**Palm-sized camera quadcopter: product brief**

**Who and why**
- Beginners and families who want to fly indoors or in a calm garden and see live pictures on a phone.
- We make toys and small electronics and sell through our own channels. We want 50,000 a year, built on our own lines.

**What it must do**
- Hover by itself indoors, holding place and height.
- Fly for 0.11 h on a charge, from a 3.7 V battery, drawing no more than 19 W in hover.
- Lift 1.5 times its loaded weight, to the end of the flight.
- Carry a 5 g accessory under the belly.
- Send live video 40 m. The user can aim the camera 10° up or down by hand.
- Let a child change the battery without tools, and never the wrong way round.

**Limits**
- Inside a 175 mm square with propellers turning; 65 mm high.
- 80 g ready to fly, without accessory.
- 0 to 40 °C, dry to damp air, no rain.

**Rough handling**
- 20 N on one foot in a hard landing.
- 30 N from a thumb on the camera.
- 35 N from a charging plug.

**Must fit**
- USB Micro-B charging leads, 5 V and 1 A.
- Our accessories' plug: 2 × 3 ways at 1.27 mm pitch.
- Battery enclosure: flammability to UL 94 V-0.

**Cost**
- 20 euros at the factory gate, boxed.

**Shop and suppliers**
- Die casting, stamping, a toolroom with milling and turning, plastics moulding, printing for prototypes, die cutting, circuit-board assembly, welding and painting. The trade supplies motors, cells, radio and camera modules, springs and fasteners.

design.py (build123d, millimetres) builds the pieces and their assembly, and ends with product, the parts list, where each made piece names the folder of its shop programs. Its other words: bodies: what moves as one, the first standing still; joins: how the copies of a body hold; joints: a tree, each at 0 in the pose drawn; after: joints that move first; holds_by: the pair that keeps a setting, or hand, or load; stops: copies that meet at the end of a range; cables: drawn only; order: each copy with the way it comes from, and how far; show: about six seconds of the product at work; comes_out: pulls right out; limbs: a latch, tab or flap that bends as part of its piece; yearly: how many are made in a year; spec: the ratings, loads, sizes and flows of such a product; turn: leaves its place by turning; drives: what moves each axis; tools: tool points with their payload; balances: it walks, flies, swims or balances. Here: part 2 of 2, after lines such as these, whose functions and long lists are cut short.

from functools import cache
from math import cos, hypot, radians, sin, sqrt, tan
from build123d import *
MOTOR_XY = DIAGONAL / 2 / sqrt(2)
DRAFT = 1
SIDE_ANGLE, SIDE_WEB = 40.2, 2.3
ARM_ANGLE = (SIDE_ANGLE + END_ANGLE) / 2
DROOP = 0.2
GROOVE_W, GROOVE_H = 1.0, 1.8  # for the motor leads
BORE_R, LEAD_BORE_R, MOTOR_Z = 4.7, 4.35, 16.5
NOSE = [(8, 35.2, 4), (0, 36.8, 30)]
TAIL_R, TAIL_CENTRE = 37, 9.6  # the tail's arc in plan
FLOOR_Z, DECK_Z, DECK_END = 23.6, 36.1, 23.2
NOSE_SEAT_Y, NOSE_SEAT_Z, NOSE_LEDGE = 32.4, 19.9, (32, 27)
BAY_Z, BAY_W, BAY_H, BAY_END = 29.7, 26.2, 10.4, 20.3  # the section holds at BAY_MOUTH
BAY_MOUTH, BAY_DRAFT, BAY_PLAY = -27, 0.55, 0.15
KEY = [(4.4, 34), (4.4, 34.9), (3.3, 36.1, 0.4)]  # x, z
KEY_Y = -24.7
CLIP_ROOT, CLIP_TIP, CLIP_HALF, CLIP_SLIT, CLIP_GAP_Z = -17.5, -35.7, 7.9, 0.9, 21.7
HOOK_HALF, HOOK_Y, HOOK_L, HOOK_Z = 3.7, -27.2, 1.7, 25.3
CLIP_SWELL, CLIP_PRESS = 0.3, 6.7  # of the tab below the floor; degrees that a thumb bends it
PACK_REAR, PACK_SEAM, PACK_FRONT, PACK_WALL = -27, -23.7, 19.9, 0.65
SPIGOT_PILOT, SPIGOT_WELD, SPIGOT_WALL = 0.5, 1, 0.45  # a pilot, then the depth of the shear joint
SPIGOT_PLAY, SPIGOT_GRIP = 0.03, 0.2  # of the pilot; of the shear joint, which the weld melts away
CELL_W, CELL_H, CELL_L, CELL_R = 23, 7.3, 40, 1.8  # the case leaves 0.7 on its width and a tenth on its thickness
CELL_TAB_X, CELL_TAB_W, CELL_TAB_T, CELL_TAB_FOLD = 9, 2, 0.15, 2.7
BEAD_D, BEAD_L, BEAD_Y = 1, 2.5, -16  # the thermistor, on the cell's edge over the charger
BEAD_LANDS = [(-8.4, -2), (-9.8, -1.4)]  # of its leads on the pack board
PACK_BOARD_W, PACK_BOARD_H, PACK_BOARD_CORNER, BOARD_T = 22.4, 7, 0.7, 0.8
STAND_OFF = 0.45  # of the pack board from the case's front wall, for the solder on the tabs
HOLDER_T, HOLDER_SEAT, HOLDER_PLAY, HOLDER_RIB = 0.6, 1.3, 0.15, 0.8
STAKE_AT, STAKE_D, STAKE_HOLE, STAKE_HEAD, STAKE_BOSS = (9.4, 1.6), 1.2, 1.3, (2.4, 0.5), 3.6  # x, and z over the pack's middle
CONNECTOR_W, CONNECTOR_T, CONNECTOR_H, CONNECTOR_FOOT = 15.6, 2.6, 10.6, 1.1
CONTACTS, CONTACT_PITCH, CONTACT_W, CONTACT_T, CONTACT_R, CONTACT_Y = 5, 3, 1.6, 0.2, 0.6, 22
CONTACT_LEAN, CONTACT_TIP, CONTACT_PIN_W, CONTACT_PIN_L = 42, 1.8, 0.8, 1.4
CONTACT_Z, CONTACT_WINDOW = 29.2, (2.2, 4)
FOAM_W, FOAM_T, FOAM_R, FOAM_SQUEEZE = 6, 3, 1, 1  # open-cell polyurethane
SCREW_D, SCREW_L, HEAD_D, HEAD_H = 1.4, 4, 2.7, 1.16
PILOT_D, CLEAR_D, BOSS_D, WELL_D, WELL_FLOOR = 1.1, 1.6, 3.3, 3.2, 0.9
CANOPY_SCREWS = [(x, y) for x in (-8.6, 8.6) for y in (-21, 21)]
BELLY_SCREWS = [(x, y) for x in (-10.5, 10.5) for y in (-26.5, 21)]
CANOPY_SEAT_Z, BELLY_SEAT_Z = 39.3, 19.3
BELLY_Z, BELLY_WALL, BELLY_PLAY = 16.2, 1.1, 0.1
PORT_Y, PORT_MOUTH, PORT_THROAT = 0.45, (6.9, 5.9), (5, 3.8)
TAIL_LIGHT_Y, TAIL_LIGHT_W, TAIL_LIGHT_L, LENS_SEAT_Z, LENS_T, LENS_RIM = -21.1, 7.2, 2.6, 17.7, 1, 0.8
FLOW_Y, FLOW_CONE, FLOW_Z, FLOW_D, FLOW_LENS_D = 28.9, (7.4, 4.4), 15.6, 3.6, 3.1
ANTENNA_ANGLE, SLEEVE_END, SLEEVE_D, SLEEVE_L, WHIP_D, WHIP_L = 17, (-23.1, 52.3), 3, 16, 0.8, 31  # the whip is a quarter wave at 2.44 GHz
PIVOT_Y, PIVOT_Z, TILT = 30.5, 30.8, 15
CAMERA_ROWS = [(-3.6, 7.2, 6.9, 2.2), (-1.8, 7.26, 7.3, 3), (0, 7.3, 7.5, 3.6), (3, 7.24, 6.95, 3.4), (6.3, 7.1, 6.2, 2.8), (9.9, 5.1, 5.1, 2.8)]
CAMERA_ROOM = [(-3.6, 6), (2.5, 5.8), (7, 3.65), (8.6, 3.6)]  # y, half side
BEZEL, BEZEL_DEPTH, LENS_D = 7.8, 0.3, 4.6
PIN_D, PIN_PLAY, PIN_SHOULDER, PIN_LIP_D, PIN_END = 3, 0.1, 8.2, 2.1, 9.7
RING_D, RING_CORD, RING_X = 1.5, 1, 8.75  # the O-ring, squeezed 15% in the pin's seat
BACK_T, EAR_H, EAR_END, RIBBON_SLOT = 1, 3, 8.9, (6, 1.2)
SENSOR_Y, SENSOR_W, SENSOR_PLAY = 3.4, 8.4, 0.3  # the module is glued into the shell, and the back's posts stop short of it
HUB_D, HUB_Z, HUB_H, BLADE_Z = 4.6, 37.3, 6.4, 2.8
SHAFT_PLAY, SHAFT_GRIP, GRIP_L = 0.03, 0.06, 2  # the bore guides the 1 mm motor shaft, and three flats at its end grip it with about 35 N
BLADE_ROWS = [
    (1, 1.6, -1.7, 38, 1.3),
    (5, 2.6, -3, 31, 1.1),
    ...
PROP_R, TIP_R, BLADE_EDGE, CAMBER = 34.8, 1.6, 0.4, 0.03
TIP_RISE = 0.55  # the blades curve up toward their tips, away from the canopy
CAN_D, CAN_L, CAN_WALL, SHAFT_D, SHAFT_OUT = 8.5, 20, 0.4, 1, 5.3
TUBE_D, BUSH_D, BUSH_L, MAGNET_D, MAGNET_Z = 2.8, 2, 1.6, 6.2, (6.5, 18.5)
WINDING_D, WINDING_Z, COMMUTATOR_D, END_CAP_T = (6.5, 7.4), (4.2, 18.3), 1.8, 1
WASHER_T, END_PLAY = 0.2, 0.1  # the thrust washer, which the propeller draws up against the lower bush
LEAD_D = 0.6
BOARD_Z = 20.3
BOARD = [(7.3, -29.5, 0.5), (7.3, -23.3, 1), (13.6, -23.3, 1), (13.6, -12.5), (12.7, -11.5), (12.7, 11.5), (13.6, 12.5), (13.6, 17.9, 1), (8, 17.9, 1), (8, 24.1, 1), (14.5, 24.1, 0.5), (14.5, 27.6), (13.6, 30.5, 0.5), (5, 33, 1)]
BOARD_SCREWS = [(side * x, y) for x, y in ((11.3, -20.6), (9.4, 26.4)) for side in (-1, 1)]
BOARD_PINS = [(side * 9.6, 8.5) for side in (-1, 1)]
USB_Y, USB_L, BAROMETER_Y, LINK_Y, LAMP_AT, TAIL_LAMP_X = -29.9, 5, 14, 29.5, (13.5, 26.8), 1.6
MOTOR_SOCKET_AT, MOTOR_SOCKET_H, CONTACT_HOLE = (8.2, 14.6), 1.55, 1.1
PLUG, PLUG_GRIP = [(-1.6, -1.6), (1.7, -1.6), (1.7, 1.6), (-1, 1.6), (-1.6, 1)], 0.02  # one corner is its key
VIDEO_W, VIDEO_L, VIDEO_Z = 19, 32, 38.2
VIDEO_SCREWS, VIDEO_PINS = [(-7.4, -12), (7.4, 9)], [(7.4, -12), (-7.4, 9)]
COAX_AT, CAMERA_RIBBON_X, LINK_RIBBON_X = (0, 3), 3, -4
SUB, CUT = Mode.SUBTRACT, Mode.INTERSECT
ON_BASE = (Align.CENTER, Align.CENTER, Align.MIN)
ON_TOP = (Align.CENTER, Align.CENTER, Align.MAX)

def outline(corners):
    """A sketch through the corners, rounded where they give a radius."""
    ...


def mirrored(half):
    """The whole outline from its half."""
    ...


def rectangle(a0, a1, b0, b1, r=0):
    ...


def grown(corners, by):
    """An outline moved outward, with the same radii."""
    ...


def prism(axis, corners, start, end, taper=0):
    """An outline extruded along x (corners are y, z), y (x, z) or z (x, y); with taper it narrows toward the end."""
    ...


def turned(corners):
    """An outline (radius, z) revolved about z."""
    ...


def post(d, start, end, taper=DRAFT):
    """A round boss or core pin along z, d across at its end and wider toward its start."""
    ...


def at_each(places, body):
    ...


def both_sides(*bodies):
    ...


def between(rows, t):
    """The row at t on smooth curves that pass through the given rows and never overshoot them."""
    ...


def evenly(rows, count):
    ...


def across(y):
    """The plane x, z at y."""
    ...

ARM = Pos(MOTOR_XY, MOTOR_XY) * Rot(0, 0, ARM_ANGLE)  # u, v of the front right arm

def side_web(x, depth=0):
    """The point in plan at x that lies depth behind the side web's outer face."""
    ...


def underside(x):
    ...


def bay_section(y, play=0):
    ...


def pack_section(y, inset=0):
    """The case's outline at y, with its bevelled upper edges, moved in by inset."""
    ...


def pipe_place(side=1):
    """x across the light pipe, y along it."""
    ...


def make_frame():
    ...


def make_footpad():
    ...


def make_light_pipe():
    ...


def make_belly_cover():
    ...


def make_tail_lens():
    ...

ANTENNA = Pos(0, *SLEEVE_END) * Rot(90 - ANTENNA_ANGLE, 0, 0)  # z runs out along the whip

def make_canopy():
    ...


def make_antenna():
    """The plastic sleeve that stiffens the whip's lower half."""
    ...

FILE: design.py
def make_antenna_whip():
    """The core of the coaxial lead; its screen ends at the sleeve's root."""
    with BuildPart() as whip:
        with Locations((0, 0, -SLEEVE_L)):
            Cylinder(WHIP_D / 2, WHIP_L, align=ON_BASE)
    return whip.part


# ---------------------------------------------------------------- camera


@cache
def make_camera_shell():
    face_y = CAMERA_ROWS[-1][0]
    with BuildPart() as shell:
        for y, half_w, half_h, r in evenly(CAMERA_ROWS, 10):
            with BuildSketch(across(y)):
                RectangleRounded(2 * half_w, 2 * half_h, r)
        loft()
        # pivot pins: a journal, then a groove for the O-ring behind a lip
        lip = 2 * RING_X - PIN_SHOULDER
        pin = [(0, 0), (PIN_D / 2, 0), (PIN_D / 2, PIN_SHOULDER), (RING_D / 2, PIN_SHOULDER), (RING_D / 2, lip), (PIN_LIP_D / 2, lip), (PIN_LIP_D / 2, PIN_END - 0.2), (PIN_LIP_D / 2 - 0.2, PIN_END), (0, PIN_END)]
        add(both_sides(Rot(0, 90, 0) * turned(pin)))
        for y, half in CAMERA_ROOM:
            with BuildSketch(across(y)):
                RectangleRounded(2 * half, 2 * half, 0.3 * half - 0.6)
        loft(ruled=True, mode=SUB)
        with BuildSketch(across(face_y)):
            RectangleRounded(BEZEL, BEZEL, 2.4)
        extrude(amount=BEZEL_DEPTH, mode=SUB)
        with BuildSketch(across(face_y)):
            Circle(LENS_D / 2)
        extrude(amount=3, mode=SUB)
    return shell.part


def make_camera_back():
    y, half_w = CAMERA_ROWS[0][:2]
    spigot = 2 * CAMERA_ROOM[0][1] - 0.15
    with BuildPart() as back:
        with BuildSketch(across(y)):
            RectangleRounded(2 * half_w, 13.4, 2)
            Rectangle(2 * EAR_END, EAR_H)
            with Locations((0, 2.5)):
                SlotOverall(*RIBBON_SLOT, mode=SUB)
        extrude(amount=BACK_T)
        with BuildSketch(across(y)):
            RectangleRounded(spigot, spigot, 1.3)
            RectangleRounded(spigot - 2.4, spigot - 2.4, 0.5, mode=SUB)
        extrude(amount=-1.2)
        with Locations(Rot(-90, 0, 0)):
            add(at_each([(-3, 0), (3, 0)], post(1.5, y, SENSOR_Y - SENSOR_PLAY)))
    return back.part


def make_camera_module():
    shoulder_y, holder = CAMERA_ROOM[-1]
    lens_y = CAMERA_ROWS[-1][0] - BEZEL_DEPTH
    with BuildPart() as module:
        add(prism("y", rectangle(-SENSOR_W / 2, SENSOR_W / 2, -SENSOR_W / 2, SENSOR_W / 2, 0.5), SENSOR_Y, SENSOR_Y + 1))
        add(prism("y", rectangle(0.05 - holder, holder - 0.05, 0.05 - holder, holder - 0.05, 0.6), SENSOR_Y + 1, shoulder_y))
        add(Rot(-90, 0, 0) * turned([(0, shoulder_y), (LENS_D / 2 - 0.05, shoulder_y), (LENS_D / 2 - 0.05, lens_y), (1.8, lens_y), (0.7, lens_y - 0.5), (0, lens_y - 0.3)]))
    return module.part


def make_friction_ring():
    with BuildPart() as ring:
        Torus((RING_D + RING_CORD) / 2, RING_CORD / 2)
    return ring.part


# ---------------------------------------------------------------- rotors


def blade_sections():
    """For each station: its plane, and leading edge, middle and trailing edge of the camber line with the thickness there."""
    for r, lead, trail, angle, thickness in evenly(BLADE_ROWS, 12):
        rise, middle, height = tan(radians(angle)), (lead + trail) / 2, BLADE_Z + TIP_RISE * (r / PROP_R) ** 4
        line = [(v, height + (v - middle) * rise + lift) for v, lift in ((lead, 0), (middle, CAMBER * (lead - trail)), (trail, 0))]
        yield Plane.YZ.offset(r), line, (BLADE_EDGE, thickness, BLADE_EDGE)


@cache
def make_propeller_ccw():
    with BuildPart() as blade:
        for plane, line, thickness in blade_sections():
            back, face = ([(v, z + side * t / 2) for (v, z), t in zip(line, thickness)] for side in (1, -1))
            with BuildSketch(plane):
                with BuildLine():
                    ThreePointArc(*back)
                    ThreePointArc(*face)
                    Line(back[0], face[0])
                    Line(back[2], face[2])
                make_face()
        loft()
        lead, trail = between(BLADE_ROWS, PROP_R)[1:3]
        add(prism("z", [(0, -10), (PROP_R - 8, -10), (PROP_R - 8, trail - 3.2), (PROP_R, trail + 0.1, TIP_R), (PROP_R, lead - 0.1, TIP_R), (PROP_R - 8, lead + 3.2), (PROP_R - 8, 10), (0, 10)], -2, 10), mode=CUT)
    with BuildPart() as propeller:
        add(turned([(0, 0), (HUB_D / 2 - 0.05, 0), (HUB_D / 2, BLADE_Z), (HUB_D / 2 - 0.05, HUB_H, 1.7), (0, HUB_H)]))
        with PolarLocations(0, 2):
            add(blade.part)
        bore, flat, depth = (SHAFT_D + SHAFT_PLAY) / 2, (SHAFT_D - SHAFT_GRIP) / 2, MOTOR_Z + CAN_L + SHAFT_OUT - HUB_Z
        add(turned([(0, 0), (bore + 0.3, 0), (bore, 0.3), (bore, depth), (0, depth)]), mode=SUB)
        with PolarLocations(0, 3):
            add(prism("y", [(flat, depth), (flat, depth - GRIP_L), (flat + 0.1, depth - GRIP_L - 0.5), (flat + 0.1, depth)], -0.25, 0.25))
    return propeller.part


def make_propeller_cw():
    with BuildPart() as propeller:
        add(make_propeller_ccw())
        mirror(about=Plane.XZ, mode=Mode.REPLACE)
    return propeller.part


def ring(outer, inner, z0, z1):
    return turned(rectangle(inner / 2, outer / 2, z0, z1))


WASHER_Z = MAGNET_Z[0] - END_PLAY - WASHER_T


def make_motor_can():
    r, tube, top = CAN_D / 2, TUBE_D / 2, CAN_L - CAN_WALL
    with BuildPart() as can:
        add(turned([(r - CAN_WALL, 0), (r, 0), (r, CAN_L, 0.35), (tube, CAN_L), (tube, CAN_L + 0.5), (BUSH_D / 2, CAN_L + 0.5), (BUSH_D / 2, MAGNET_Z[0]), (tube, MAGNET_Z[0]), (tube, top), (r - CAN_WALL, top)]))
    return can.part


def make_motor_magnet():
    with BuildPart() as magnet:
        add(ring(MAGNET_D, TUBE_D, *MAGNET_Z))
    return magnet.part


def make_motor_bush():
    with BuildPart() as bush:
        add(ring(BUSH_D, SHAFT_D + 0.04, 0, BUSH_L))
    return bush.part


def make_motor_brush_cap():
    """End cap with its thrust face and two leaf brushes."""
    d = CAN_D - 2 * CAN_WALL
    with BuildPart() as cap:
        Cylinder(d / 2, END_CAP_T, align=ON_BASE)
        add(ring(d, d - 1.4, END_CAP_T, WINDING_Z[0] - 0.6))
        with PolarLocations(0, 2):
            add(prism("z", rectangle(-0.6, 3.2, COMMUTATOR_D / 2 + 0.02, COMMUTATOR_D / 2 + 0.22), 2.2, 3.2))
            add(prism("z", rectangle(1.2, 4, -0.4, 0.4), 0, 0.3), mode=SUB)
    return cap.part


def make_motor_shaft():
    with BuildPart() as shaft:
        add(post(SHAFT_D, END_CAP_T, CAN_L + SHAFT_OUT, 0))
        chamfer(shaft.edges().filter_by(GeomType.CIRCLE), 0.1)
    return shaft.part


def make_motor_winding():
    """The hollow winding on its commutator hub."""
    with BuildPart() as winding:
        add(ring(WINDING_D[1], WINDING_D[0], *WINDING_Z))
        add(ring(WINDING_D[0], SHAFT_D, WINDING_Z[0], WINDING_Z[0] + 1.2))
        add(ring(COMMUTATOR_D, SHAFT_D, END_CAP_T + 0.8, WASHER_Z))
    return winding.part


def make_motor_thrust_washer():
    with BuildPart() as washer:
        add(ring(BUSH_D, SHAFT_D, WASHER_Z, WASHER_Z + WASHER_T))
    return washer.part


# ---------------------------------------------------------------- battery pack

PACK_BOARD_Y = PACK_FRONT - PACK_WALL - STAND_OFF  # the face that carries the contact pads and the lands of the tabs
SEAT_Y = PACK_BOARD_Y - BOARD_T
HOLDER_Y = SEAT_Y - HOLDER_SEAT - HOLDER_T  # the cell's front
FOAM_Y = HOLDER_Y - CELL_L - FOAM_T + FOAM_SQUEEZE  # the floor of the cap's hollow
CONTACT_XS = [CONTACT_PITCH * (n - CONTACTS // 2) for n in range(CONTACTS)]
POLES = [(-1.5 * CONTACT_PITCH, CONTACT_PITCH), (0, 0), (1.5 * CONTACT_PITCH, CONTACT_PITCH)]  # x and span of the contacts of plus, thermistor and minus
STAKES = [Pos(side * STAKE_AT[0], 0, BAY_Z + STAKE_AT[1]) * Rot(-90, 0, 0) for side in (-1, 1)]  # z runs along y
BEAD_OUT = (CELL_R + BEAD_D / 2) / sqrt(2) - CELL_R
BEAD = Pos(-CELL_W / 2 - BEAD_OUT, BEAD_Y, BAY_Z - CELL_H / 2 - BEAD_OUT)


def make_battery_case():
    """Its bevels let holder and cap in one way up; the pack board is drawn against the frame round the windows."""
    window_w, window_h = CONTACT_WINDOW
    wall_y, frame_x, frame_h = PACK_FRONT - PACK_WALL, CONTACT_XS[-1] + window_w / 2 + PACK_WALL, window_h / 2 + PACK_WALL
    hole, well, sunk = STAKE_HOLE / 2, STAKE_HEAD[0] / 2 + 0.1, PACK_FRONT - STAKE_HEAD[1]
    with BuildPart() as case:
        add(prism("y", pack_section(PACK_SEAM), PACK_SEAM, PACK_FRONT, BAY_DRAFT))
        fillet([e for e in case.edges() if e.center().Y > PACK_SEAM + 1], 0.2)
        add(prism("y", pack_section(PACK_SEAM, PACK_WALL), PACK_SEAM, wall_y, BAY_DRAFT), mode=SUB)
        add(prism("y", rectangle(-frame_x, frame_x, CONTACT_Z - frame_h, CONTACT_Z + frame_h, 0.5), wall_y, PACK_BOARD_Y))
        add([place * post(STAKE_BOSS, wall_y, PACK_BOARD_Y) for place in STAKES])
        with BuildSketch(across(PACK_FRONT)):
            for x, span in POLES:
                with Locations((x, CONTACT_Z)):
                    RectangleRounded(window_w + span, window_h, 0.3)
        extrude(amount=PACK_WALL + STAND_OFF, mode=SUB)
        add([place * turned([(0, PACK_BOARD_Y), (hole + 0.2, PACK_BOARD_Y), (hole, PACK_BOARD_Y + 0.2), (hole, sunk), (well, sunk), (well, PACK_FRONT), (0, PACK_FRONT)]) for place in STAKES], mode=SUB)
    return case.part


def cap_hollow(more=0):
    """The room for the cell's end and the foam pad, larger by more."""
    opening = pack_section(PACK_SEAM, PACK_WALL + SPIGOT_PLAY + SPIGOT_WALL - more)
    x = opening[0][0] + 0.1
    with BuildPart() as hollow:
        add(prism("y", opening, PACK_SEAM + 3, PACK_REAR))
        add(prism("z", mirrored([(x, PACK_SEAM + 3), (x, PACK_SEAM - 0.6 - more), (FOAM_W / 2 + 0.5, FOAM_Y - more)]), 20, 40), mode=CUT)
    return hollow.part


def make_battery_cap():
    """The pack's end, curved like the tail, with its key; the spigot makes an ultrasonic shear joint with the case."""
    face = Pos(0, PACK_REAR + TAIL_R) * Rot(0, 0, 90) * post(2 * TAIL_R, 20, 40, 0)
    with BuildPart() as cap:
        add(prism("y", [(*c, 0.3) for c in bay_section(PACK_SEAM, BAY_PLAY)], PACK_SEAM, PACK_REAR - 1))
        add(face, mode=CUT)
        add(prism("y", grown(mirrored(KEY), -BAY_PLAY), KEY_Y - 0.1, KEY_Y - 1.2))
        add(prism("y", pack_section(PACK_SEAM, PACK_WALL - SPIGOT_GRIP), PACK_SEAM, PACK_SEAM + SPIGOT_WELD))
        add(prism("y", pack_section(PACK_SEAM, PACK_WALL + SPIGOT_PLAY), PACK_SEAM, PACK_SEAM + SPIGOT_WELD + SPIGOT_PILOT))
        add(cap_hollow(), mode=SUB)
    return cap.part


def make_cell():
    """Pouch cell; its two tabs pass under the pack board and are folded up on its open face."""
    low, fold = -CELL_H / 2, PACK_BOARD_Y + CELL_TAB_T
    tab = [(HOLDER_Y, low), (fold, low), (fold, low + CELL_TAB_FOLD), (PACK_BOARD_Y, low + CELL_TAB_FOLD), (PACK_BOARD_Y, low + CELL_TAB_T), (HOLDER_Y, low + CELL_TAB_T)]
    with BuildPart() as cell:
        add(prism("y", rectangle(-CELL_W / 2, CELL_W / 2, low, -low, CELL_R), HOLDER_Y - CELL_L, HOLDER_Y))
        add(both_sides(prism("x", tab, CELL_TAB_X - CELL_TAB_W / 2, CELL_TAB_X + CELL_TAB_W / 2)))
    return cell.part


def make_thermistor():
    with BuildPart() as bead:
        Cylinder(BEAD_D / 2, BEAD_L, rotation=(90, 0, 0))
        fillet(bead.edges().filter_by(GeomType.CIRCLE), 0.4)
    return bead.part


def holder_with(pin):
    """A plate on the cell's front, with two ribs and two seats for the pack board; pin is the outline (radius, y) of what stands on a seat."""
    (x, low), side, (top_x, top) = pack_section(SEAT_Y, PACK_WALL + HOLDER_PLAY)[:3]
    rib_x, foot = CELL_TAB_X - CELL_TAB_W / 2 - 0.5, HOLDER_Y + HOLDER_T
    notch = BAY_Z - PACK_BOARD_H / 2 + 0.3  # for the tabs and the thermistor's leads
    with BuildPart() as holder:
        add(prism("y", mirrored([(rib_x, low), (rib_x, notch), (x, notch), side, (top_x, top)]), HOLDER_Y, foot))
        add([prism("y", rectangle(-rib_x, rib_x, z, z + HOLDER_RIB), foot, SEAT_Y, DRAFT) for z in (low, top - HOLDER_RIB)])
        add([place * body for place in STAKES for body in (post(STAKE_HEAD[0], foot, SEAT_Y), turned([(0, SEAT_Y), (STAKE_D / 2, SEAT_Y), *pin]))])
    return holder.part


def make_board_holder():
    """Its pins pass the pack board and the case's front wall and are staked flush, so that the case takes the contacts' push."""
    head, sunk = STAKE_HEAD[0] / 2, PACK_FRONT - STAKE_HEAD[1]
    with BuildPart() as holder:
        add(holder_with([(STAKE_D / 2, sunk), (head, sunk), (head, PACK_FRONT), (0, PACK_FRONT)]))
    return holder.part


def make_pack_board():
    x, y = PACK_BOARD_W / 2, PACK_BOARD_H / 2
    with BuildPart() as board:
        with BuildSketch():
            add(outline(mirrored([(x, -y), (x, y - PACK_BOARD_CORNER), (x - PACK_BOARD_CORNER, y)])))
            with Locations([(side * STAKE_AT[0], STAKE_AT[1]) for side in (-1, 1)]):
                Circle(STAKE_HOLE / 2, mode=SUB)
        extrude(amount=BOARD_T)
    return board.part


def make_foam_pad():
    with BuildPart() as pad:
        with BuildSketch():
            RectangleRounded(FOAM_W, FOAM_W, FOAM_R)
        extrude(amount=FOAM_T)
    return pad.part


def make_battery_connector():
    """The housing holds each leaf by its full width in the foot, and backs it in a slot."""
    foot, back = BOARD_Z + BOARD_T, BAY_END + CONNECTOR_T
    with BuildPart() as housing:
        add(prism("z", rectangle(-CONNECTOR_W / 2, CONNECTOR_W / 2, BAY_END, back), foot, foot + CONNECTOR_H))
        chamfer(housing.edges().group_by(Axis.Z)[-1], 0.3)
        places = [(x, 0) for x in CONTACT_XS]
        add(at_each(places, prism("z", rectangle(-CONTACT_W / 2 - 0.1, CONTACT_W / 2 + 0.1, BAY_END, back - 0.5), foot + CONNECTOR_FOOT, foot + CONNECTOR_H - 0.6)), mode=SUB)
        add(at_each(places, prism("z", rectangle(-CONTACT_W / 2, CONTACT_W / 2, CONTACT_Y - CONTACT_T / 2, CONTACT_Y + CONTACT_T / 2), foot, foot + CONNECTOR_FOOT)), mode=SUB)
    return housing.part


def make_battery_contact():
    """A leaf of the connector, pressed back by the pack: pin, knee, the corner that bears on the pad, tip."""
    r, lean, top = CONTACT_R + CONTACT_T / 2, radians(CONTACT_LEAN), BOARD_Z + BOARD_T
    corner = PACK_BOARD_Y + CONTACT_T / 2 - r * (1 / cos(lean) - 1)
    path = [(CONTACT_Y, top - CONTACT_PIN_L), (CONTACT_Y, CONTACT_Z - (CONTACT_Y - corner) / tan(lean)), (corner, CONTACT_Z), (corner + CONTACT_TIP * sin(lean), CONTACT_Z + CONTACT_TIP * cos(lean))]
    with BuildPart() as contact:
        with BuildSketch(Plane.YZ):
            with BuildLine():
                FilletPolyline(*path, radius=r)
            trace(line_width=CONTACT_T)
        extrude(amount=CONTACT_W / 2, both=True)
        add(both_sides(prism("y", rectangle(CONTACT_PIN_W / 2, CONTACT_W, top - 2, top), CONTACT_Y - 1, CONTACT_Y + 1)), mode=SUB)
    return contact.part


# ---------------------------------------------------------------- boards and what stands on them


def make_flight_board():
    with BuildPart() as board:
        with BuildSketch():
            add(outline(mirrored(BOARD)))
            with Locations(BOARD_SCREWS + BOARD_PINS):
                Circle(CLEAR_D / 2, mode=SUB)
            with Locations([(x, CONTACT_Y) for x in CONTACT_XS]):
                Circle(CONTACT_HOLE / 2, mode=SUB)
        extrude(amount=BOARD_T)
    return board.part


def make_usb_socket():
    """USB Micro-B receptacle, 6.9 x 1.85 inside; it hangs under the board with its mouth on y = 0."""
    mouth = mirrored([(3.45, -2.15, 0.3), (3.45, -1.05, 0.2), (2.7, -0.3, 0.2)])
    with BuildPart() as socket:
        add(prism("y", grown(mouth, 0.3), 0, USB_L))
        add(prism("y", mouth, 0, 3.5), mode=SUB)
        add(prism("y", rectangle(-2.5, 2.5, -1.85, -1.25), 0.8, 3.5))
    return socket.part


def make_accessory_socket():
    """2 x 3 ways at 1.27 mm; ground and supply lie so that a plug may go in either way round."""
    height = 3.4
    with BuildPart() as socket:
        Box(4.3, 3.1, height, align=ON_TOP)
        with BuildSketch(Plane.XY.offset(-height)):
            with GridLocations(1.27, 1.27, 3, 2):
                Rectangle(1, 1)
        extrude(amount=0.4, taper=30, mode=SUB)
        with Locations((0, 0, -height)), GridLocations(1.27, 1.27, 3, 2):
            Box(0.5, 0.5, 2.6, align=ON_BASE, mode=SUB)
    return socket.part


def make_flow_module():
    tip = FLOW_Z - BOARD_Z + 0.1
    with BuildPart() as module:
        Box(6, 6, 2.3, align=ON_TOP)
        add(turned([(0, -2), (FLOW_LENS_D / 2, -2), (FLOW_LENS_D / 2, tip), (1.2, tip), (0.6, tip + 0.3), (0, tip + 0.15)]))
    return module.part


def make_barometer():
    with BuildPart() as sensor:
        Box(2, 2.5, 0.95, align=ON_TOP)
    return sensor.part


def make_lamp():
    with BuildPart() as lamp:
        Box(0.8, 1.6, 0.6, align=ON_BASE)
    return lamp.part


def make_motor_socket():
    """Pico-EZmate header, two ways at 1.2 mm; the leads leave toward +x."""
    with BuildPart() as socket:
        Box(4.5, 4.2, MOTOR_SOCKET_H, align=ON_TOP)
        add([prism("z", PLUG, -0.2, -2), prism("z", rectangle(0, 3, -1, 1), -0.5, -2)], mode=SUB)
    return socket.part


def make_motor_plug():
    with BuildPart() as plug:
        add(prism("z", grown(PLUG, PLUG_GRIP), -0.2, -MOTOR_SOCKET_H))
    return plug.part


def make_ribbon_socket():
    """Six ways at 0.5 mm; the ribbon enters from -y."""
    with BuildPart() as socket:
        Box(5.4, 3.4, 1, align=ON_BASE)
        add(prism("y", rectangle(-1.8, 1.8, 0.35, 0.65), -2, 0), mode=SUB)
    return socket.part


def make_video_module():
    """WiFi video board with its shield, coaxial socket and two ribbon sockets."""
    with BuildPart() as module:
        with BuildSketch():
            RectangleRounded(VIDEO_W, VIDEO_L, 1.5)
            with Locations(VIDEO_SCREWS + VIDEO_PINS):
                Circle(CLEAR_D / 2, mode=SUB)
        extrude(amount=BOARD_T)
        with Locations((0, -7.5, BOARD_T)):
            Box(11, 15, 1.6, align=ON_BASE)
        with Locations((0, 8, BOARD_T)):
            Box(5, 5, 0.9, align=ON_BASE)
        with Locations((*COAX_AT, BOARD_T)):
            Cylinder(1, 1.25, align=ON_BASE)
        for x, width in ((CAMERA_RIBBON_X, 7.4), (LINK_RIBBON_X, 5.4)):
            with Locations((x, VIDEO_L / 2 - 1.7, BOARD_T)):
                Box(width, 3.4, 1, align=ON_BASE)
    return module.part


def make_screw():
    r, head = SCREW_D / 2, HEAD_D / 2
    with BuildPart() as screw:
        add(turned([(0, -SCREW_L), (0.15, -SCREW_L), (r, 0.8 * SCREW_D - SCREW_L), (r, 0), (head, 0), (head, 0.6), (0.95, HEAD_H), (0, HEAD_H)]))
        with BuildSketch(Plane.XY.offset(HEAD_H)):
            Rectangle(1.5, 0.35)
            Rectangle(0.35, 1.5)
        extrude(amount=-0.6, mode=SUB)
    return screw.part


# ---------------------------------------------------------------- assembly

# name, side (x), end (y), hand; like hands stand on a diagonal
ROTORS = [("front left", -1, 1, "CW"), ("front right", 1, 1, "CCW"), ("rear right", 1, -1, "CW"), ("rear left", -1, -1, "CCW")]
MOTORS = [Pos(sx * MOTOR_XY, sy * MOTOR_XY, MOTOR_Z) for _, sx, sy, _ in ROTORS]
MOTOR_SOCKETS = [Pos(sx * MOTOR_SOCKET_AT[0], sy * MOTOR_SOCKET_AT[1], BOARD_Z) * Rot(0, 0, 90 - 90 * sx) for _, sx, sy, _ in ROTORS]
PIVOT = Pos(0, PIVOT_Y, PIVOT_Z)

if __name__ == "__main__":
    can, magnet, bush, brush_cap, shaft, winding = make_motor_can(), make_motor_magnet(), make_motor_bush(), make_motor_brush_cap(), make_motor_shaft(), make_motor_winding()
    cw, ccw, footpad, pipe, friction_ring = make_propeller_cw(), make_propeller_ccw(), make_footpad(), make_light_pipe(), make_friction_ring()

    washer, contact, lamp, motor_socket, motor_plug = make_motor_thrust_washer(), make_battery_contact(), make_lamp(), make_motor_socket(), make_motor_plug()
    foam, screw = make_foam_pad(), make_screw()
    hub = Pos(0, 0, HUB_Z - MOTOR_Z)
    assembly = Compound(children=[
        Location() * make_frame(),  # Frame-1
        Location() * make_canopy(),  # Canopy-1
        Location() * make_belly_cover(),  # Belly cover-1
        *[Pos(sx * MOTOR_XY, sy * MOTOR_XY) * Rot(0, 0, sx * sy * ARM_ANGLE) * footpad for _, sx, sy, _ in ROTORS],  # Footpad
        *[pipe_place(side) * pipe for side in (-1, 1)],  # Light pipe
        Pos(0, TAIL_LIGHT_Y, LENS_SEAT_Z) * make_tail_lens(),  # Tail lens-1
        *[place * can for place in MOTORS],  # Motor can
        *[place * magnet for place in MOTORS],  # Motor magnet
        *[place * Pos(0, 0, z) * bush for place in MOTORS for z in (MAGNET_Z[0], CAN_L + 0.5 - BUSH_L)],  # Motor bush
        *[place * brush_cap for place in MOTORS],  # Motor brush cap
        *[place * shaft for place in MOTORS],  # Motor shaft
        *[place * winding for place in MOTORS],  # Motor winding
        *[place * washer for place in MOTORS],  # Motor thrust washer
        *[place * hub * Rot(0, 0, 45) * cw for place in MOTORS[0::2]],  # Propeller CW
        *[place * hub * Rot(0, 0, -45) * ccw for place in MOTORS[1::2]],  # Propeller CCW
        PIVOT * make_camera_shell(),  # Camera shell-1
        PIVOT * make_camera_back(),  # Camera back-1
        PIVOT * make_camera_module(),  # Camera module-1
        *[PIVOT * Pos(side * RING_X, 0) * Rot(0, 90, 0) * friction_ring for side in (-1, 1)],  # Friction ring
        ANTENNA * make_antenna(),  # Antenna-1
        ANTENNA * make_antenna_whip(),  # Antenna whip-1
        Pos(0, 0, VIDEO_Z) * make_video_module(),  # Video module-1
        Pos(0, 0, BOARD_Z) * make_flight_board(),  # Flight board-1
        Location() * make_battery_connector(),  # Battery connector-1
        *[Pos(x, 0) * contact for x in CONTACT_XS],  # Battery contact
        Pos(0, USB_Y, BOARD_Z) * make_usb_socket(),  # USB socket-1
        Pos(0, PORT_Y, BOARD_Z) * make_accessory_socket(),  # Accessory socket-1
        Pos(0, FLOW_Y, BOARD_Z) * make_flow_module(),  # Flow module-1
        Pos(0, BAROMETER_Y, BOARD_Z) * make_barometer(),  # Barometer-1
        Pos(-TAIL_LAMP_X, TAIL_LIGHT_Y, BOARD_Z) * Rot(180, 0, 90) * lamp,  # Red lamp-1
        Pos(TAIL_LAMP_X, TAIL_LIGHT_Y, BOARD_Z) * Rot(180, 0, 90) * lamp,  # Green lamp-1
        *[Pos(side * LAMP_AT[0], LAMP_AT[1], BOARD_Z + BOARD_T) * lamp for side in (-1, 1)],  # Front lamp
        Pos(LINK_RIBBON_X, LINK_Y, BOARD_Z + BOARD_T) * make_ribbon_socket(),  # Ribbon socket-1
        *[place * motor_socket for place in MOTOR_SOCKETS],  # Motor socket
        *[place * motor_plug for place in MOTOR_SOCKETS],  # Motor plug
        Location() * make_battery_case(),  # Battery case-1
        Location() * make_battery_cap(),  # Battery cap-1
        Pos(0, 0, BAY_Z) * make_cell(),  # Cell-1
        BEAD * make_thermistor(),  # Thermistor-1
        Location() * make_board_holder(),  # Board holder-1
        Pos(0, PACK_BOARD_Y, BAY_Z) * Rot(90, 0, 0) * make_pack_board(),  # Pack board-1
        Pos(0, BAROMETER_Y, BELLY_Z + BELLY_WALL) * foam,  # Foam pad-1
        Pos(0, FOAM_Y, BAY_Z) * Rot(-90, 0, 0) * foam,  # Foam pad-2
        *[Pos(x, y, CANOPY_SEAT_Z) * screw for x, y in CANOPY_SCREWS],  # Screw
        *[Pos(x, y, BELLY_SEAT_Z) * Rot(180, 0, 0) * screw for x, y in BELLY_SCREWS],  # Screw
        *[Pos(x, y, VIDEO_Z + BOARD_T) * screw for x, y in VIDEO_SCREWS],  # Screw
        *[Pos(x, y, BOARD_Z) * Rot(180, 0, 0) * screw for x, y in BOARD_SCREWS],  # Screw
    ])

# ---------------------------------------------------------------- product

BLACK, GLOSS_BLACK, ORANGE = "#2a2a2c plastic", "#0c0c0d plastic", "#ff5a16 plastic"
MOTOR = "coreless brushed motor 8520, 3.7 V, 9000 rpm/V, 0.6 ohm, 5 g (set of two CW and two CCW)"
ANTENNA_UNIT = "quarter-wave whip antenna 2.4 GHz, 31 mm, in a plastic sleeve, with coaxial lead and U.FL plug"
CONNECTOR = "spring battery connector, 5 ways at 3 mm, upright, gilded beryllium copper leaves, 6 A and 1 N a way, 1.1 mm of travel"
MOTOR_STATOR, MOTOR_ROTOR = ("Motor can", "Motor magnet", "Motor brush cap"), ("Motor shaft", "Motor winding", "Motor thrust washer")
UP, DOWN, FORWARD, REARWARD = [0, 0, 1], [0, 0, -1], [0, 1, 0], [0, -1, 0]


def copies(name, first, last=None):
    return [f"{name}-{n}" for n in range(first, (last or first) + 1)]


def propeller(n):
    return f"Propeller {ROTORS[n - 1][3]}-{(n + 1) // 2}"


def made(name, material, finish, **more):
    return {name: {"folder": name.lower().replace(" ", "_"), "material": material, "finish": finish, **more}}


def bought(name, what, material, finish, grams):
    return {name: {"bought": what, "material": material, "finish": finish, "grams": grams}}


def motor_lead(sx, sy, k, colour):
    """Lead k of a motor: down beside the leg, along the groove under the side web, over the belly's rim to its plug."""
    lift, slope = GROOVE_H - 0.35 - k * (LEAD_D + 0.05), (-1, -tan(radians(SIDE_ANGLE)), DROOP)
    way = [(tuple((ARM * Pos(k * (LEAD_D + 0.1) - 0.3, -3.4, MOTOR_Z)).position), DOWN)]
    way += [((*side_web(x, SIDE_WEB / 2), underside(x) + lift), slope) for x in (40.5, 29, 17.6)]
    way += [((MOTOR_SOCKET_AT[0] + PLUG[1][0], MOTOR_SOCKET_AT[1] + 1.2 * k - 0.6, BOARD_Z - 0.9), (-1, 0, 0))]
    return {"d": LEAD_D, "finish": f"{colour} plastic", "through": [["frame", *([sx * v[0], sy * v[1], v[2]] for v in stop)] for stop in way]}


def thermistor_lead(k):
    """Lead k: along the corner between cell and case, under the holder, to its land on the pack board."""
    x, _, z = BEAD.position + Vector(0.15 - 0.3 * k, 0, 0.15 + 0.1 * k)
    land = [BEAD_LANDS[k][0], SEAT_Y, BAY_Z + BEAD_LANDS[k][1]]
    return {"d": 0.2, "finish": "copper", "through": [["battery", [x, BEAD_Y + BEAD_L / 2, z], FORWARD], ["battery", [x, HOLDER_Y + HOLDER_T, z], FORWARD], ["battery", land, [1, 0.5, 1]]]}


RIBBON_Z = VIDEO_Z + BOARD_T + 0.5
CAMERA_RIBBON = [  # its bow over the battery connector gives for the tilt
    ["camera", [0, PIVOT_Y + SENSOR_Y, PIVOT_Z + 2.5], REARWARD], ["camera", [0, PIVOT_Y - 4.6, PIVOT_Z + 2.5], REARWARD],
    ["frame", [0.5, 22.2, 32.7], REARWARD], ["frame", [1, 20.9, 34], UP], ["frame", [1.8, 20.9, 36.8], UP],
    ["frame", [CAMERA_RIBBON_X, VIDEO_L / 2, RIBBON_Z], REARWARD],
]
LINK_RIBBON = [  # its stiffened end lies flat on the board; then it rises between the ribs behind the battery connector
    *(["frame", [LINK_RIBBON_X, y, BOARD_Z + BOARD_T + 0.5], REARWARD] for y in (LINK_Y - 1.2, 24.8)),
    ["frame", [LINK_RIBBON_X, 23.4, 23], UP], ["frame", [LINK_RIBBON_X, 23.4, 32], UP],
    ["frame", [LINK_RIBBON_X, 21.6, 36.5], [0, -0.5, 1]], ["frame", [LINK_RIBBON_X, VIDEO_L / 2, RIBBON_Z], REARWARD],
]
SLEEVE_ROOT = list((ANTENNA * Pos(0, 0, -SLEEVE_L)).position)
COAX = [  # one turn in the spine's hollow lets the canopy be lifted and the plug be reached
    ["frame", SLEEVE_ROOT, [0, cos(radians(ANTENNA_ANGLE)), -sin(radians(ANTENNA_ANGLE))]],
    ["frame", [2.7, 5.5, 42.4], [0, 1, -0.2]], ["frame", [0, 8.2, 42.1], [-1, 0, 0]], ["frame", [-2.7, 5.5, 42], REARWARD],
    ["frame", [-2.7, -8, 41.6], REARWARD], ["frame", [0, -10.7, 41.5], [1, 0, 0]], ["frame", [2.7, -8, 41.4], FORWARD],
    ["frame", [COAX_AT[0], COAX_AT[1] - 1, VIDEO_Z + BOARD_T + 1], [0, 1, -0.5]],
]
BOARD_CONTACTS = copies("Battery contact", 1, CONTACTS)
ON_BOARD_TOP = [*copies("Front lamp", 1, 2), "Ribbon socket-1"]
UNDER_BOARD = ["USB socket-1", "Accessory socket-1", "Flow module-1", "Barometer-1", "Red lamp-1", "Green lamp-1", *copies("Motor socket", 1, 4)]

product = {
    "name": "Palm-sized camera quadcopter",
    "yearly": 50000,
    "balances": True,
    "pieces": {
        **made("Frame", "PA6-GF30", BLACK),
        **made("Canopy", "ABS", ORANGE),
        **made("Belly cover", "ABS", ORANGE),
        **made("Propeller CW", "PA6", GLOSS_BLACK),
        **made("Propeller CCW", "PA6", GLOSS_BLACK),
        **made("Footpad", "TPE", "#303032 rubber"),
        **made("Light pipe", "PC", "#e6ebf0 plastic"),
        **made("Tail lens", "PC", "#66686b plastic"),
        **made("Camera shell", "ABS", BLACK),
        **made("Camera back", "ABS", BLACK),
        **made("Battery case", "PA6 V0", BLACK),
        **made("Battery cap", "PA6 V0", BLACK),
        **made("Board holder", "PA6 V0", BLACK, set=True),
        **made("Foam pad", "foam", "black foam"),
        **made("Flight board", "FR4", "#16181a plastic"),
        **made("Pack board", "FR4", "green plastic"),
        **bought("Motor can", MOTOR, "steel", "blackened steel", 2.0),
        **bought("Motor magnet", MOTOR, "steel", "grey steel", 1.9),
        **bought("Motor bush", MOTOR, "bronze", "bronze", 0.03),
        **bought("Motor brush cap", MOTOR, "PA6", BLACK, 0.12),
        **bought("Motor shaft", MOTOR, "steel", "steel", 0.15),
        **bought("Motor winding", MOTOR, "copper", "copper", 0.77),
        **bought("Motor thrust washer", MOTOR, "PTFE", "ivory plastic", 0.001),
        **bought("Cell", "lithium polymer pouch cell 732340, 3.7 V 600 mAh, 10C lasting, 20C peak", "aluminium", "aluminium", 13.7),
        **bought("Thermistor", "NTC thermistor 10k, bead with enamelled leads", "plastic", BLACK, 0.01),
        **bought("Battery connector", CONNECTOR, "plastic", BLACK, 0.35),
        **bought("Battery contact", CONNECTOR, "copper", "gold", 0.035),
        **bought("Camera module", "camera module 720p with fixed-focus lens and ribbon", "plastic", GLOSS_BLACK, 0.5),
        **bought("Video module", "WiFi video module 2.4 GHz, 3.7 V 1.1 W", "FR4", "green plastic", 2.2),
        **bought("Flow module", "optical flow sensor module with lens, SPI, 3 V", "plastic", GLOSS_BLACK, 0.2),
        **bought("Antenna", ANTENNA_UNIT, "plastic", BLACK, 0.3),
        **bought("Antenna whip", ANTENNA_UNIT, "copper", "#8c8686 plastic", 0.03),
        **bought("Barometer", "pressure sensor BMP280", "steel", "steel", 0.01),
        **bought("USB socket", "USB Micro-B receptacle, 5 V 1.8 A", "steel", "steel", 0.2),
        **bought("Accessory socket", "socket strip 2 x 3, 1.27 mm", "plastic", BLACK, 0.06),
        **bought("Ribbon socket", "FFC socket, 6 ways, 0.5 mm", "plastic", "ivory plastic", 0.04),
        **bought("Motor socket", "Molex Pico-EZmate header 78171-0002, 3 A", "plastic", "ivory plastic", 0.03),
        **bought("Motor plug", "Molex Pico-EZmate plug 78172-0002, 3 A", "plastic", "ivory plastic", 0.03),
        **bought("Front lamp", "LED 0603 blue 20 mA", "plastic", "#7fa8ff plastic", 0.003),
        **bought("Red lamp", "LED 0603 red 20 mA", "plastic", "#ff4030 plastic", 0.003),
        **bought("Green lamp", "LED 0603 green 20 mA", "plastic", "#50e070 plastic", 0.003),
        "Friction ring": {"bought": f"ORING {RING_D}x{RING_CORD}"},
        "Screw": {"bought": f"TAPPING {SCREW_D}x{SCREW_L}"},
    },
    "bodies": {
        "frame": ["Frame-1"],
        **{f"{name} rotor": [propeller(n), *(f"{part}-{n}" for part in MOTOR_ROTOR)] for n, (name, *_) in enumerate(ROTORS, 1)},
        "camera": ["Camera shell-1", "Camera back-1", "Camera module-1", *copies("Friction ring", 1, 2)],
        "battery": ["Battery case-1", "Battery cap-1", "Cell-1", "Thermistor-1", "Board holder-1", "Pack board-1", "Foam pad-2"],
    },
    "joins": [
        *([copy, "Frame-1", "press"] for copy in (*copies("Motor can", 1, 4), *copies("Footpad", 1, 4))),
        *([copy, "Frame-1", "glue"] for copy in copies("Light pipe", 1, 2)),
        *([propeller(n), f"Motor shaft-{n}", "press"] for n in range(1, 5)),
        *([copy, "Flight board-1", "solder"] for copy in BOARD_CONTACTS + ON_BOARD_TOP + UNDER_BOARD),
        *([f"Motor plug-{n}", f"Motor socket-{n}", "press"] for n in range(1, 5)),
        ["Tail lens-1", "Belly cover-1", "glue"],
        ["Antenna-1", "Canopy-1", "glue"],
        ["Foam pad-1", "Belly cover-1", "glue"],
        ["Camera module-1", "Camera shell-1", "glue"],  # epoxy round its holder
        ["Camera back-1", "Camera shell-1", "glue"],
        ["Battery cap-1", "Battery case-1", "weld"],  # ultrasonic
        ["Board holder-1", "Battery case-1", "stake"],
        ["Cell-1", "Pack board-1", "solder"],
        ["Cell-1", "Board holder-1", "glue"],  # double-sided tape
        ["Thermistor-1", "Cell-1", "glue"],
        ["Foam pad-2", "Battery cap-1", "glue"],
    ],
    "joints": [
        *({"name": f"{name} rotor", "type": "hinge", "on": "frame", "moves": f"{name} rotor", "at": [sx * MOTOR_XY, sy * MOTOR_XY, MOTOR_Z + CAN_L - 1], "axis": DOWN if hand == "CW" else UP} for name, sx, sy, hand in ROTORS),
        {"name": "camera tilt", "type": "hinge", "on": "frame", "moves": "camera", "at": [0, PIVOT_Y, PIVOT_Z], "axis": [1, 0, 0], "range": [-TILT, TILT], "holds_by": ["Friction ring-1", "Frame-1"]},
        {"name": "battery", "type": "slide", "on": "frame", "moves": "battery", "at": [0, 0, BAY_Z], "axis": REARWARD, "range": [0, 56], "comes_out": True, "after": {"battery clip": CLIP_PRESS}, "holds_by": ["Battery cap-1", "battery clip"]},
    ],
    "limbs": [{"name": "battery clip", "of": "Frame-1", "box": [[-CLIP_HALF - 0.4, CLIP_TIP - 1, CLIP_GAP_Z + 0.3], [CLIP_HALF + 0.4, CLIP_ROOT, HOOK_Z + 0.3]], "at": [0, CLIP_ROOT, FLOOR_Z + 0.5], "axis": [1, 0, 0], "range": [0, CLIP_PRESS]}],
    "stops": [
        {"joint": "camera tilt", "at": TILT, "between": ["Camera back-1", "Frame-1"]},
        {"joint": "camera tilt", "at": -TILT, "between": ["Camera back-1", "Canopy-1"]},
        {"joint": "battery", "at": 0, "between": ["Battery cap-1", "Frame-1"]},
    ],
    # 1.06 mN m an ampere, direct drive; 0.67 ohm with switch, shunt and leads. Hover: 13,400 rpm, 1.2 A, 2.3 V.
    # Full throttle: 18,700 rpm, 2.4 A, 3.7 V, 36 gf a rotor. On a fuller cell, and at the start, the processor holds the current there.
    "drives": [{"joint": f"{name} rotor", "by": [f"Motor can-{n}", f"Motor shaft-{n}"], "rated": 0.0014, "peak": 0.0025, "speed": 18700 * 6, "brake": False} for n, (name, *_) in enumerate(ROTORS, 1)],
    "tools": [{"on": "Belly cover-1", "at": [0, PORT_Y, BELLY_Z], "payload_kg": 0.005}],
    # Rails
    #   VBAT  3.7 V, 3.5 A in hover, 10 A peak: cell, pack board (protection), two battery contacts a pole, planes of the flight board.
    #   VBUS  5 V, 1 A: USB socket to the charger, which reads the cell's thermistor on the middle contact, and to the processor's wake-up input.
    #   VSYS  VBUS while a charging plug is in, else VBAT: regulator and front lamps. So only the cell hangs on the charger, and the charge ends.
    #   +3V0  3.0 V, 60 mA: regulator on VSYS, for processor, inertial sensor, barometer and flow module.
    #   VSW   VBAT behind the load switch, which is off unless the processor holds it on, and which VBUS forces off.
    #         At 3.3 V, or after three idle minutes on the ground, the processor lets it go and sleeps on 0.1 mA.
    # Loads
    #   Each motor, 2.4 A at most: its own low-side MOSFET, switched at 200 kHz, Schottky flyback diode and shunt, motor socket and plug, two leads in the arm's groove.
    #     Red and white are plus and go to pin 1, VBAT; blue and black go to pin 2, the MOSFET.
    #     The processor reads each shunt, limits the current, and stops all four within 0.1 s if a propeller is blocked.
    #   Video module, 0.3 A from VSW behind a 0.75 A resettable fuse, and its serial link: link ribbon. Camera: camera ribbon. Antenna: coaxial lead.
    #   Accessory socket: VSW behind a 0.35 A resettable fuse, and a serial link behind resistors.
    #   Sensors and lamps are soldered on the flight board. It has no brakes, encoders or stop button: pulling the pack cuts all power.
    "cables": [
        *(motor_lead(sx, sy, k, colour) for _, sx, sy, hand in ROTORS for k, colour in enumerate(("red", "blue") if hand == "CW" else ("black", "white"))),
        *(thermistor_lead(k) for k in range(2)),
        {"d": 0.2, "finish": "#c98a2b plastic", "through": CAMERA_RIBBON},
        {"d": 0.3, "finish": "white plastic", "through": LINK_RIBBON},
        {"d": 0.8, "finish": "grey plastic", "through": COAX},
    ],
    "order": [
        {"put": ["Frame-1"]},
        {"put": copies("Footpad", 1, 4), "from": DOWN, "travel": 8},
        {"put": copies("Light pipe", 1, 2), "from": UP, "travel": 20},
        *({"put": [*(f"{part}-{n}" for part in MOTOR_STATOR + MOTOR_ROTOR), *copies("Motor bush", 2 * n - 1, 2 * n)], "from": UP, "travel": 25} for n in range(1, 5)),
        {"group": "electronics", "steps": [
            {"put": ["Flight board-1"]},
            {"put": UNDER_BOARD, "from": DOWN, "travel": 8},
            {"put": ON_BOARD_TOP, "from": UP, "travel": 8},
            {"put": ["Battery connector-1", *BOARD_CONTACTS], "from": UP, "travel": 6},
        ]},
        {"put": ["@electronics"], "from": DOWN, "travel": 35},
        {"put": copies("Screw", 11, 14), "from": DOWN, "travel": 25},
        {"put": copies("Motor plug", 1, 4), "from": DOWN, "travel": 22},  # they come on the motors' leads, through the sockets' open feet
        {"group": "belly", "steps": [{"put": ["Belly cover-1"]}, {"put": ["Tail lens-1", "Foam pad-1"], "from": UP, "travel": 6}]},
        {"put": ["@belly"], "from": DOWN, "travel": 24},
        {"put": copies("Screw", 5, 8), "from": DOWN, "travel": 25},
        {"put": ["Video module-1"], "from": UP, "travel": 10},
        {"put": copies("Screw", 9, 10), "from": UP, "travel": 10},
        {"group": "camera", "steps": [
            {"put": ["Camera shell-1"]},
            {"put": ["Camera module-1"], "from": REARWARD, "travel": 16},
            {"put": ["Camera back-1"], "from": REARWARD, "travel": 12},
            {"put": ["Friction ring-1"], "from": [-1, 0, 0], "travel": 5},
            {"put": ["Friction ring-2"], "from": [1, 0, 0], "travel": 5},
        ]},
        {"put": ["@camera"], "from": UP, "travel": 20},
        {"group": "top", "steps": [{"put": ["Canopy-1"]}, {"put": ["Antenna-1", "Antenna whip-1"], "from": [0, -cos(radians(ANTENNA_ANGLE)), sin(radians(ANTENNA_ANGLE))], "travel": 22}]},
        {"put": ["@top"], "turn": {"at": [0, NOSE[1][1], NOSE_SEAT_Z], "axis": [1, 0, 0], "angle": -4}, "path": [[0, 6, 1], [0, 0, 25]]},  # its chin hooks under the camera
        {"put": copies("Screw", 1, 4), "from": UP, "travel": 20},
        {"put": [propeller(n) for n in range(1, 5)], "from": UP, "travel": 20},
        {"group": "pack head", "steps": [{"put": ["Board holder-1"]}, {"put": ["Pack board-1"], "from": FORWARD, "travel": 6}]},  # the thermistor's leads are on the board by then
        {"group": "cell", "steps": [{"put": ["Cell-1"]}, {"put": ["@pack head"], "from": UP, "travel": 10}, {"put": ["Thermistor-1"], "from": [-1, 0, -1], "travel": 4}]},  # the tabs are soldered in the open
        {"group": "cap", "steps": [{"put": ["Battery cap-1"]}, {"put": ["Foam pad-2"], "from": FORWARD, "travel": 6}]},
        {"group": "pack", "steps": [{"put": ["Battery case-1"]}, {"put": ["@cell"], "from": REARWARD, "travel": 45}, {"put": ["@cap"], "from": REARWARD, "travel": 6}]},
        {"put": ["@pack"], "from": REARWARD, "travel": 60},
    ],
    "show": [
        {"move": {"camera tilt": TILT}, "seconds": 0.7},
        {"move": {"camera tilt": -TILT}, "seconds": 0.9},
        {"light": True, "seconds": 0.4},
        {"move": {f"{name} rotor": 540 for name, *_ in ROTORS}, "seconds": 1.2},
        {"move": {f"{name} rotor": 3600 for name, *_ in ROTORS}, "seconds": 3, "steady": True},
    ],
    "spec": {
        "grams": 73, "volts": 3.7, "watts": 19, "run_hours": 0.11,
        # a hard landing on one foot, a propeller being pressed on, a thumb on the camera, a charging plug, and the battery contacts
        "loads": [
            {"on": "Footpad-1", "newtons": 20, "way": UP}, {"on": "Motor can-1", "newtons": 50, "way": DOWN}, {"on": "Camera shell-1", "newtons": 30, "way": REARWARD},
            {"on": "USB socket-1", "newtons": 35, "way": FORWARD}, {"on": "Pack board-1", "newtons": 6, "way": REARWARD},
        ],
    },
}
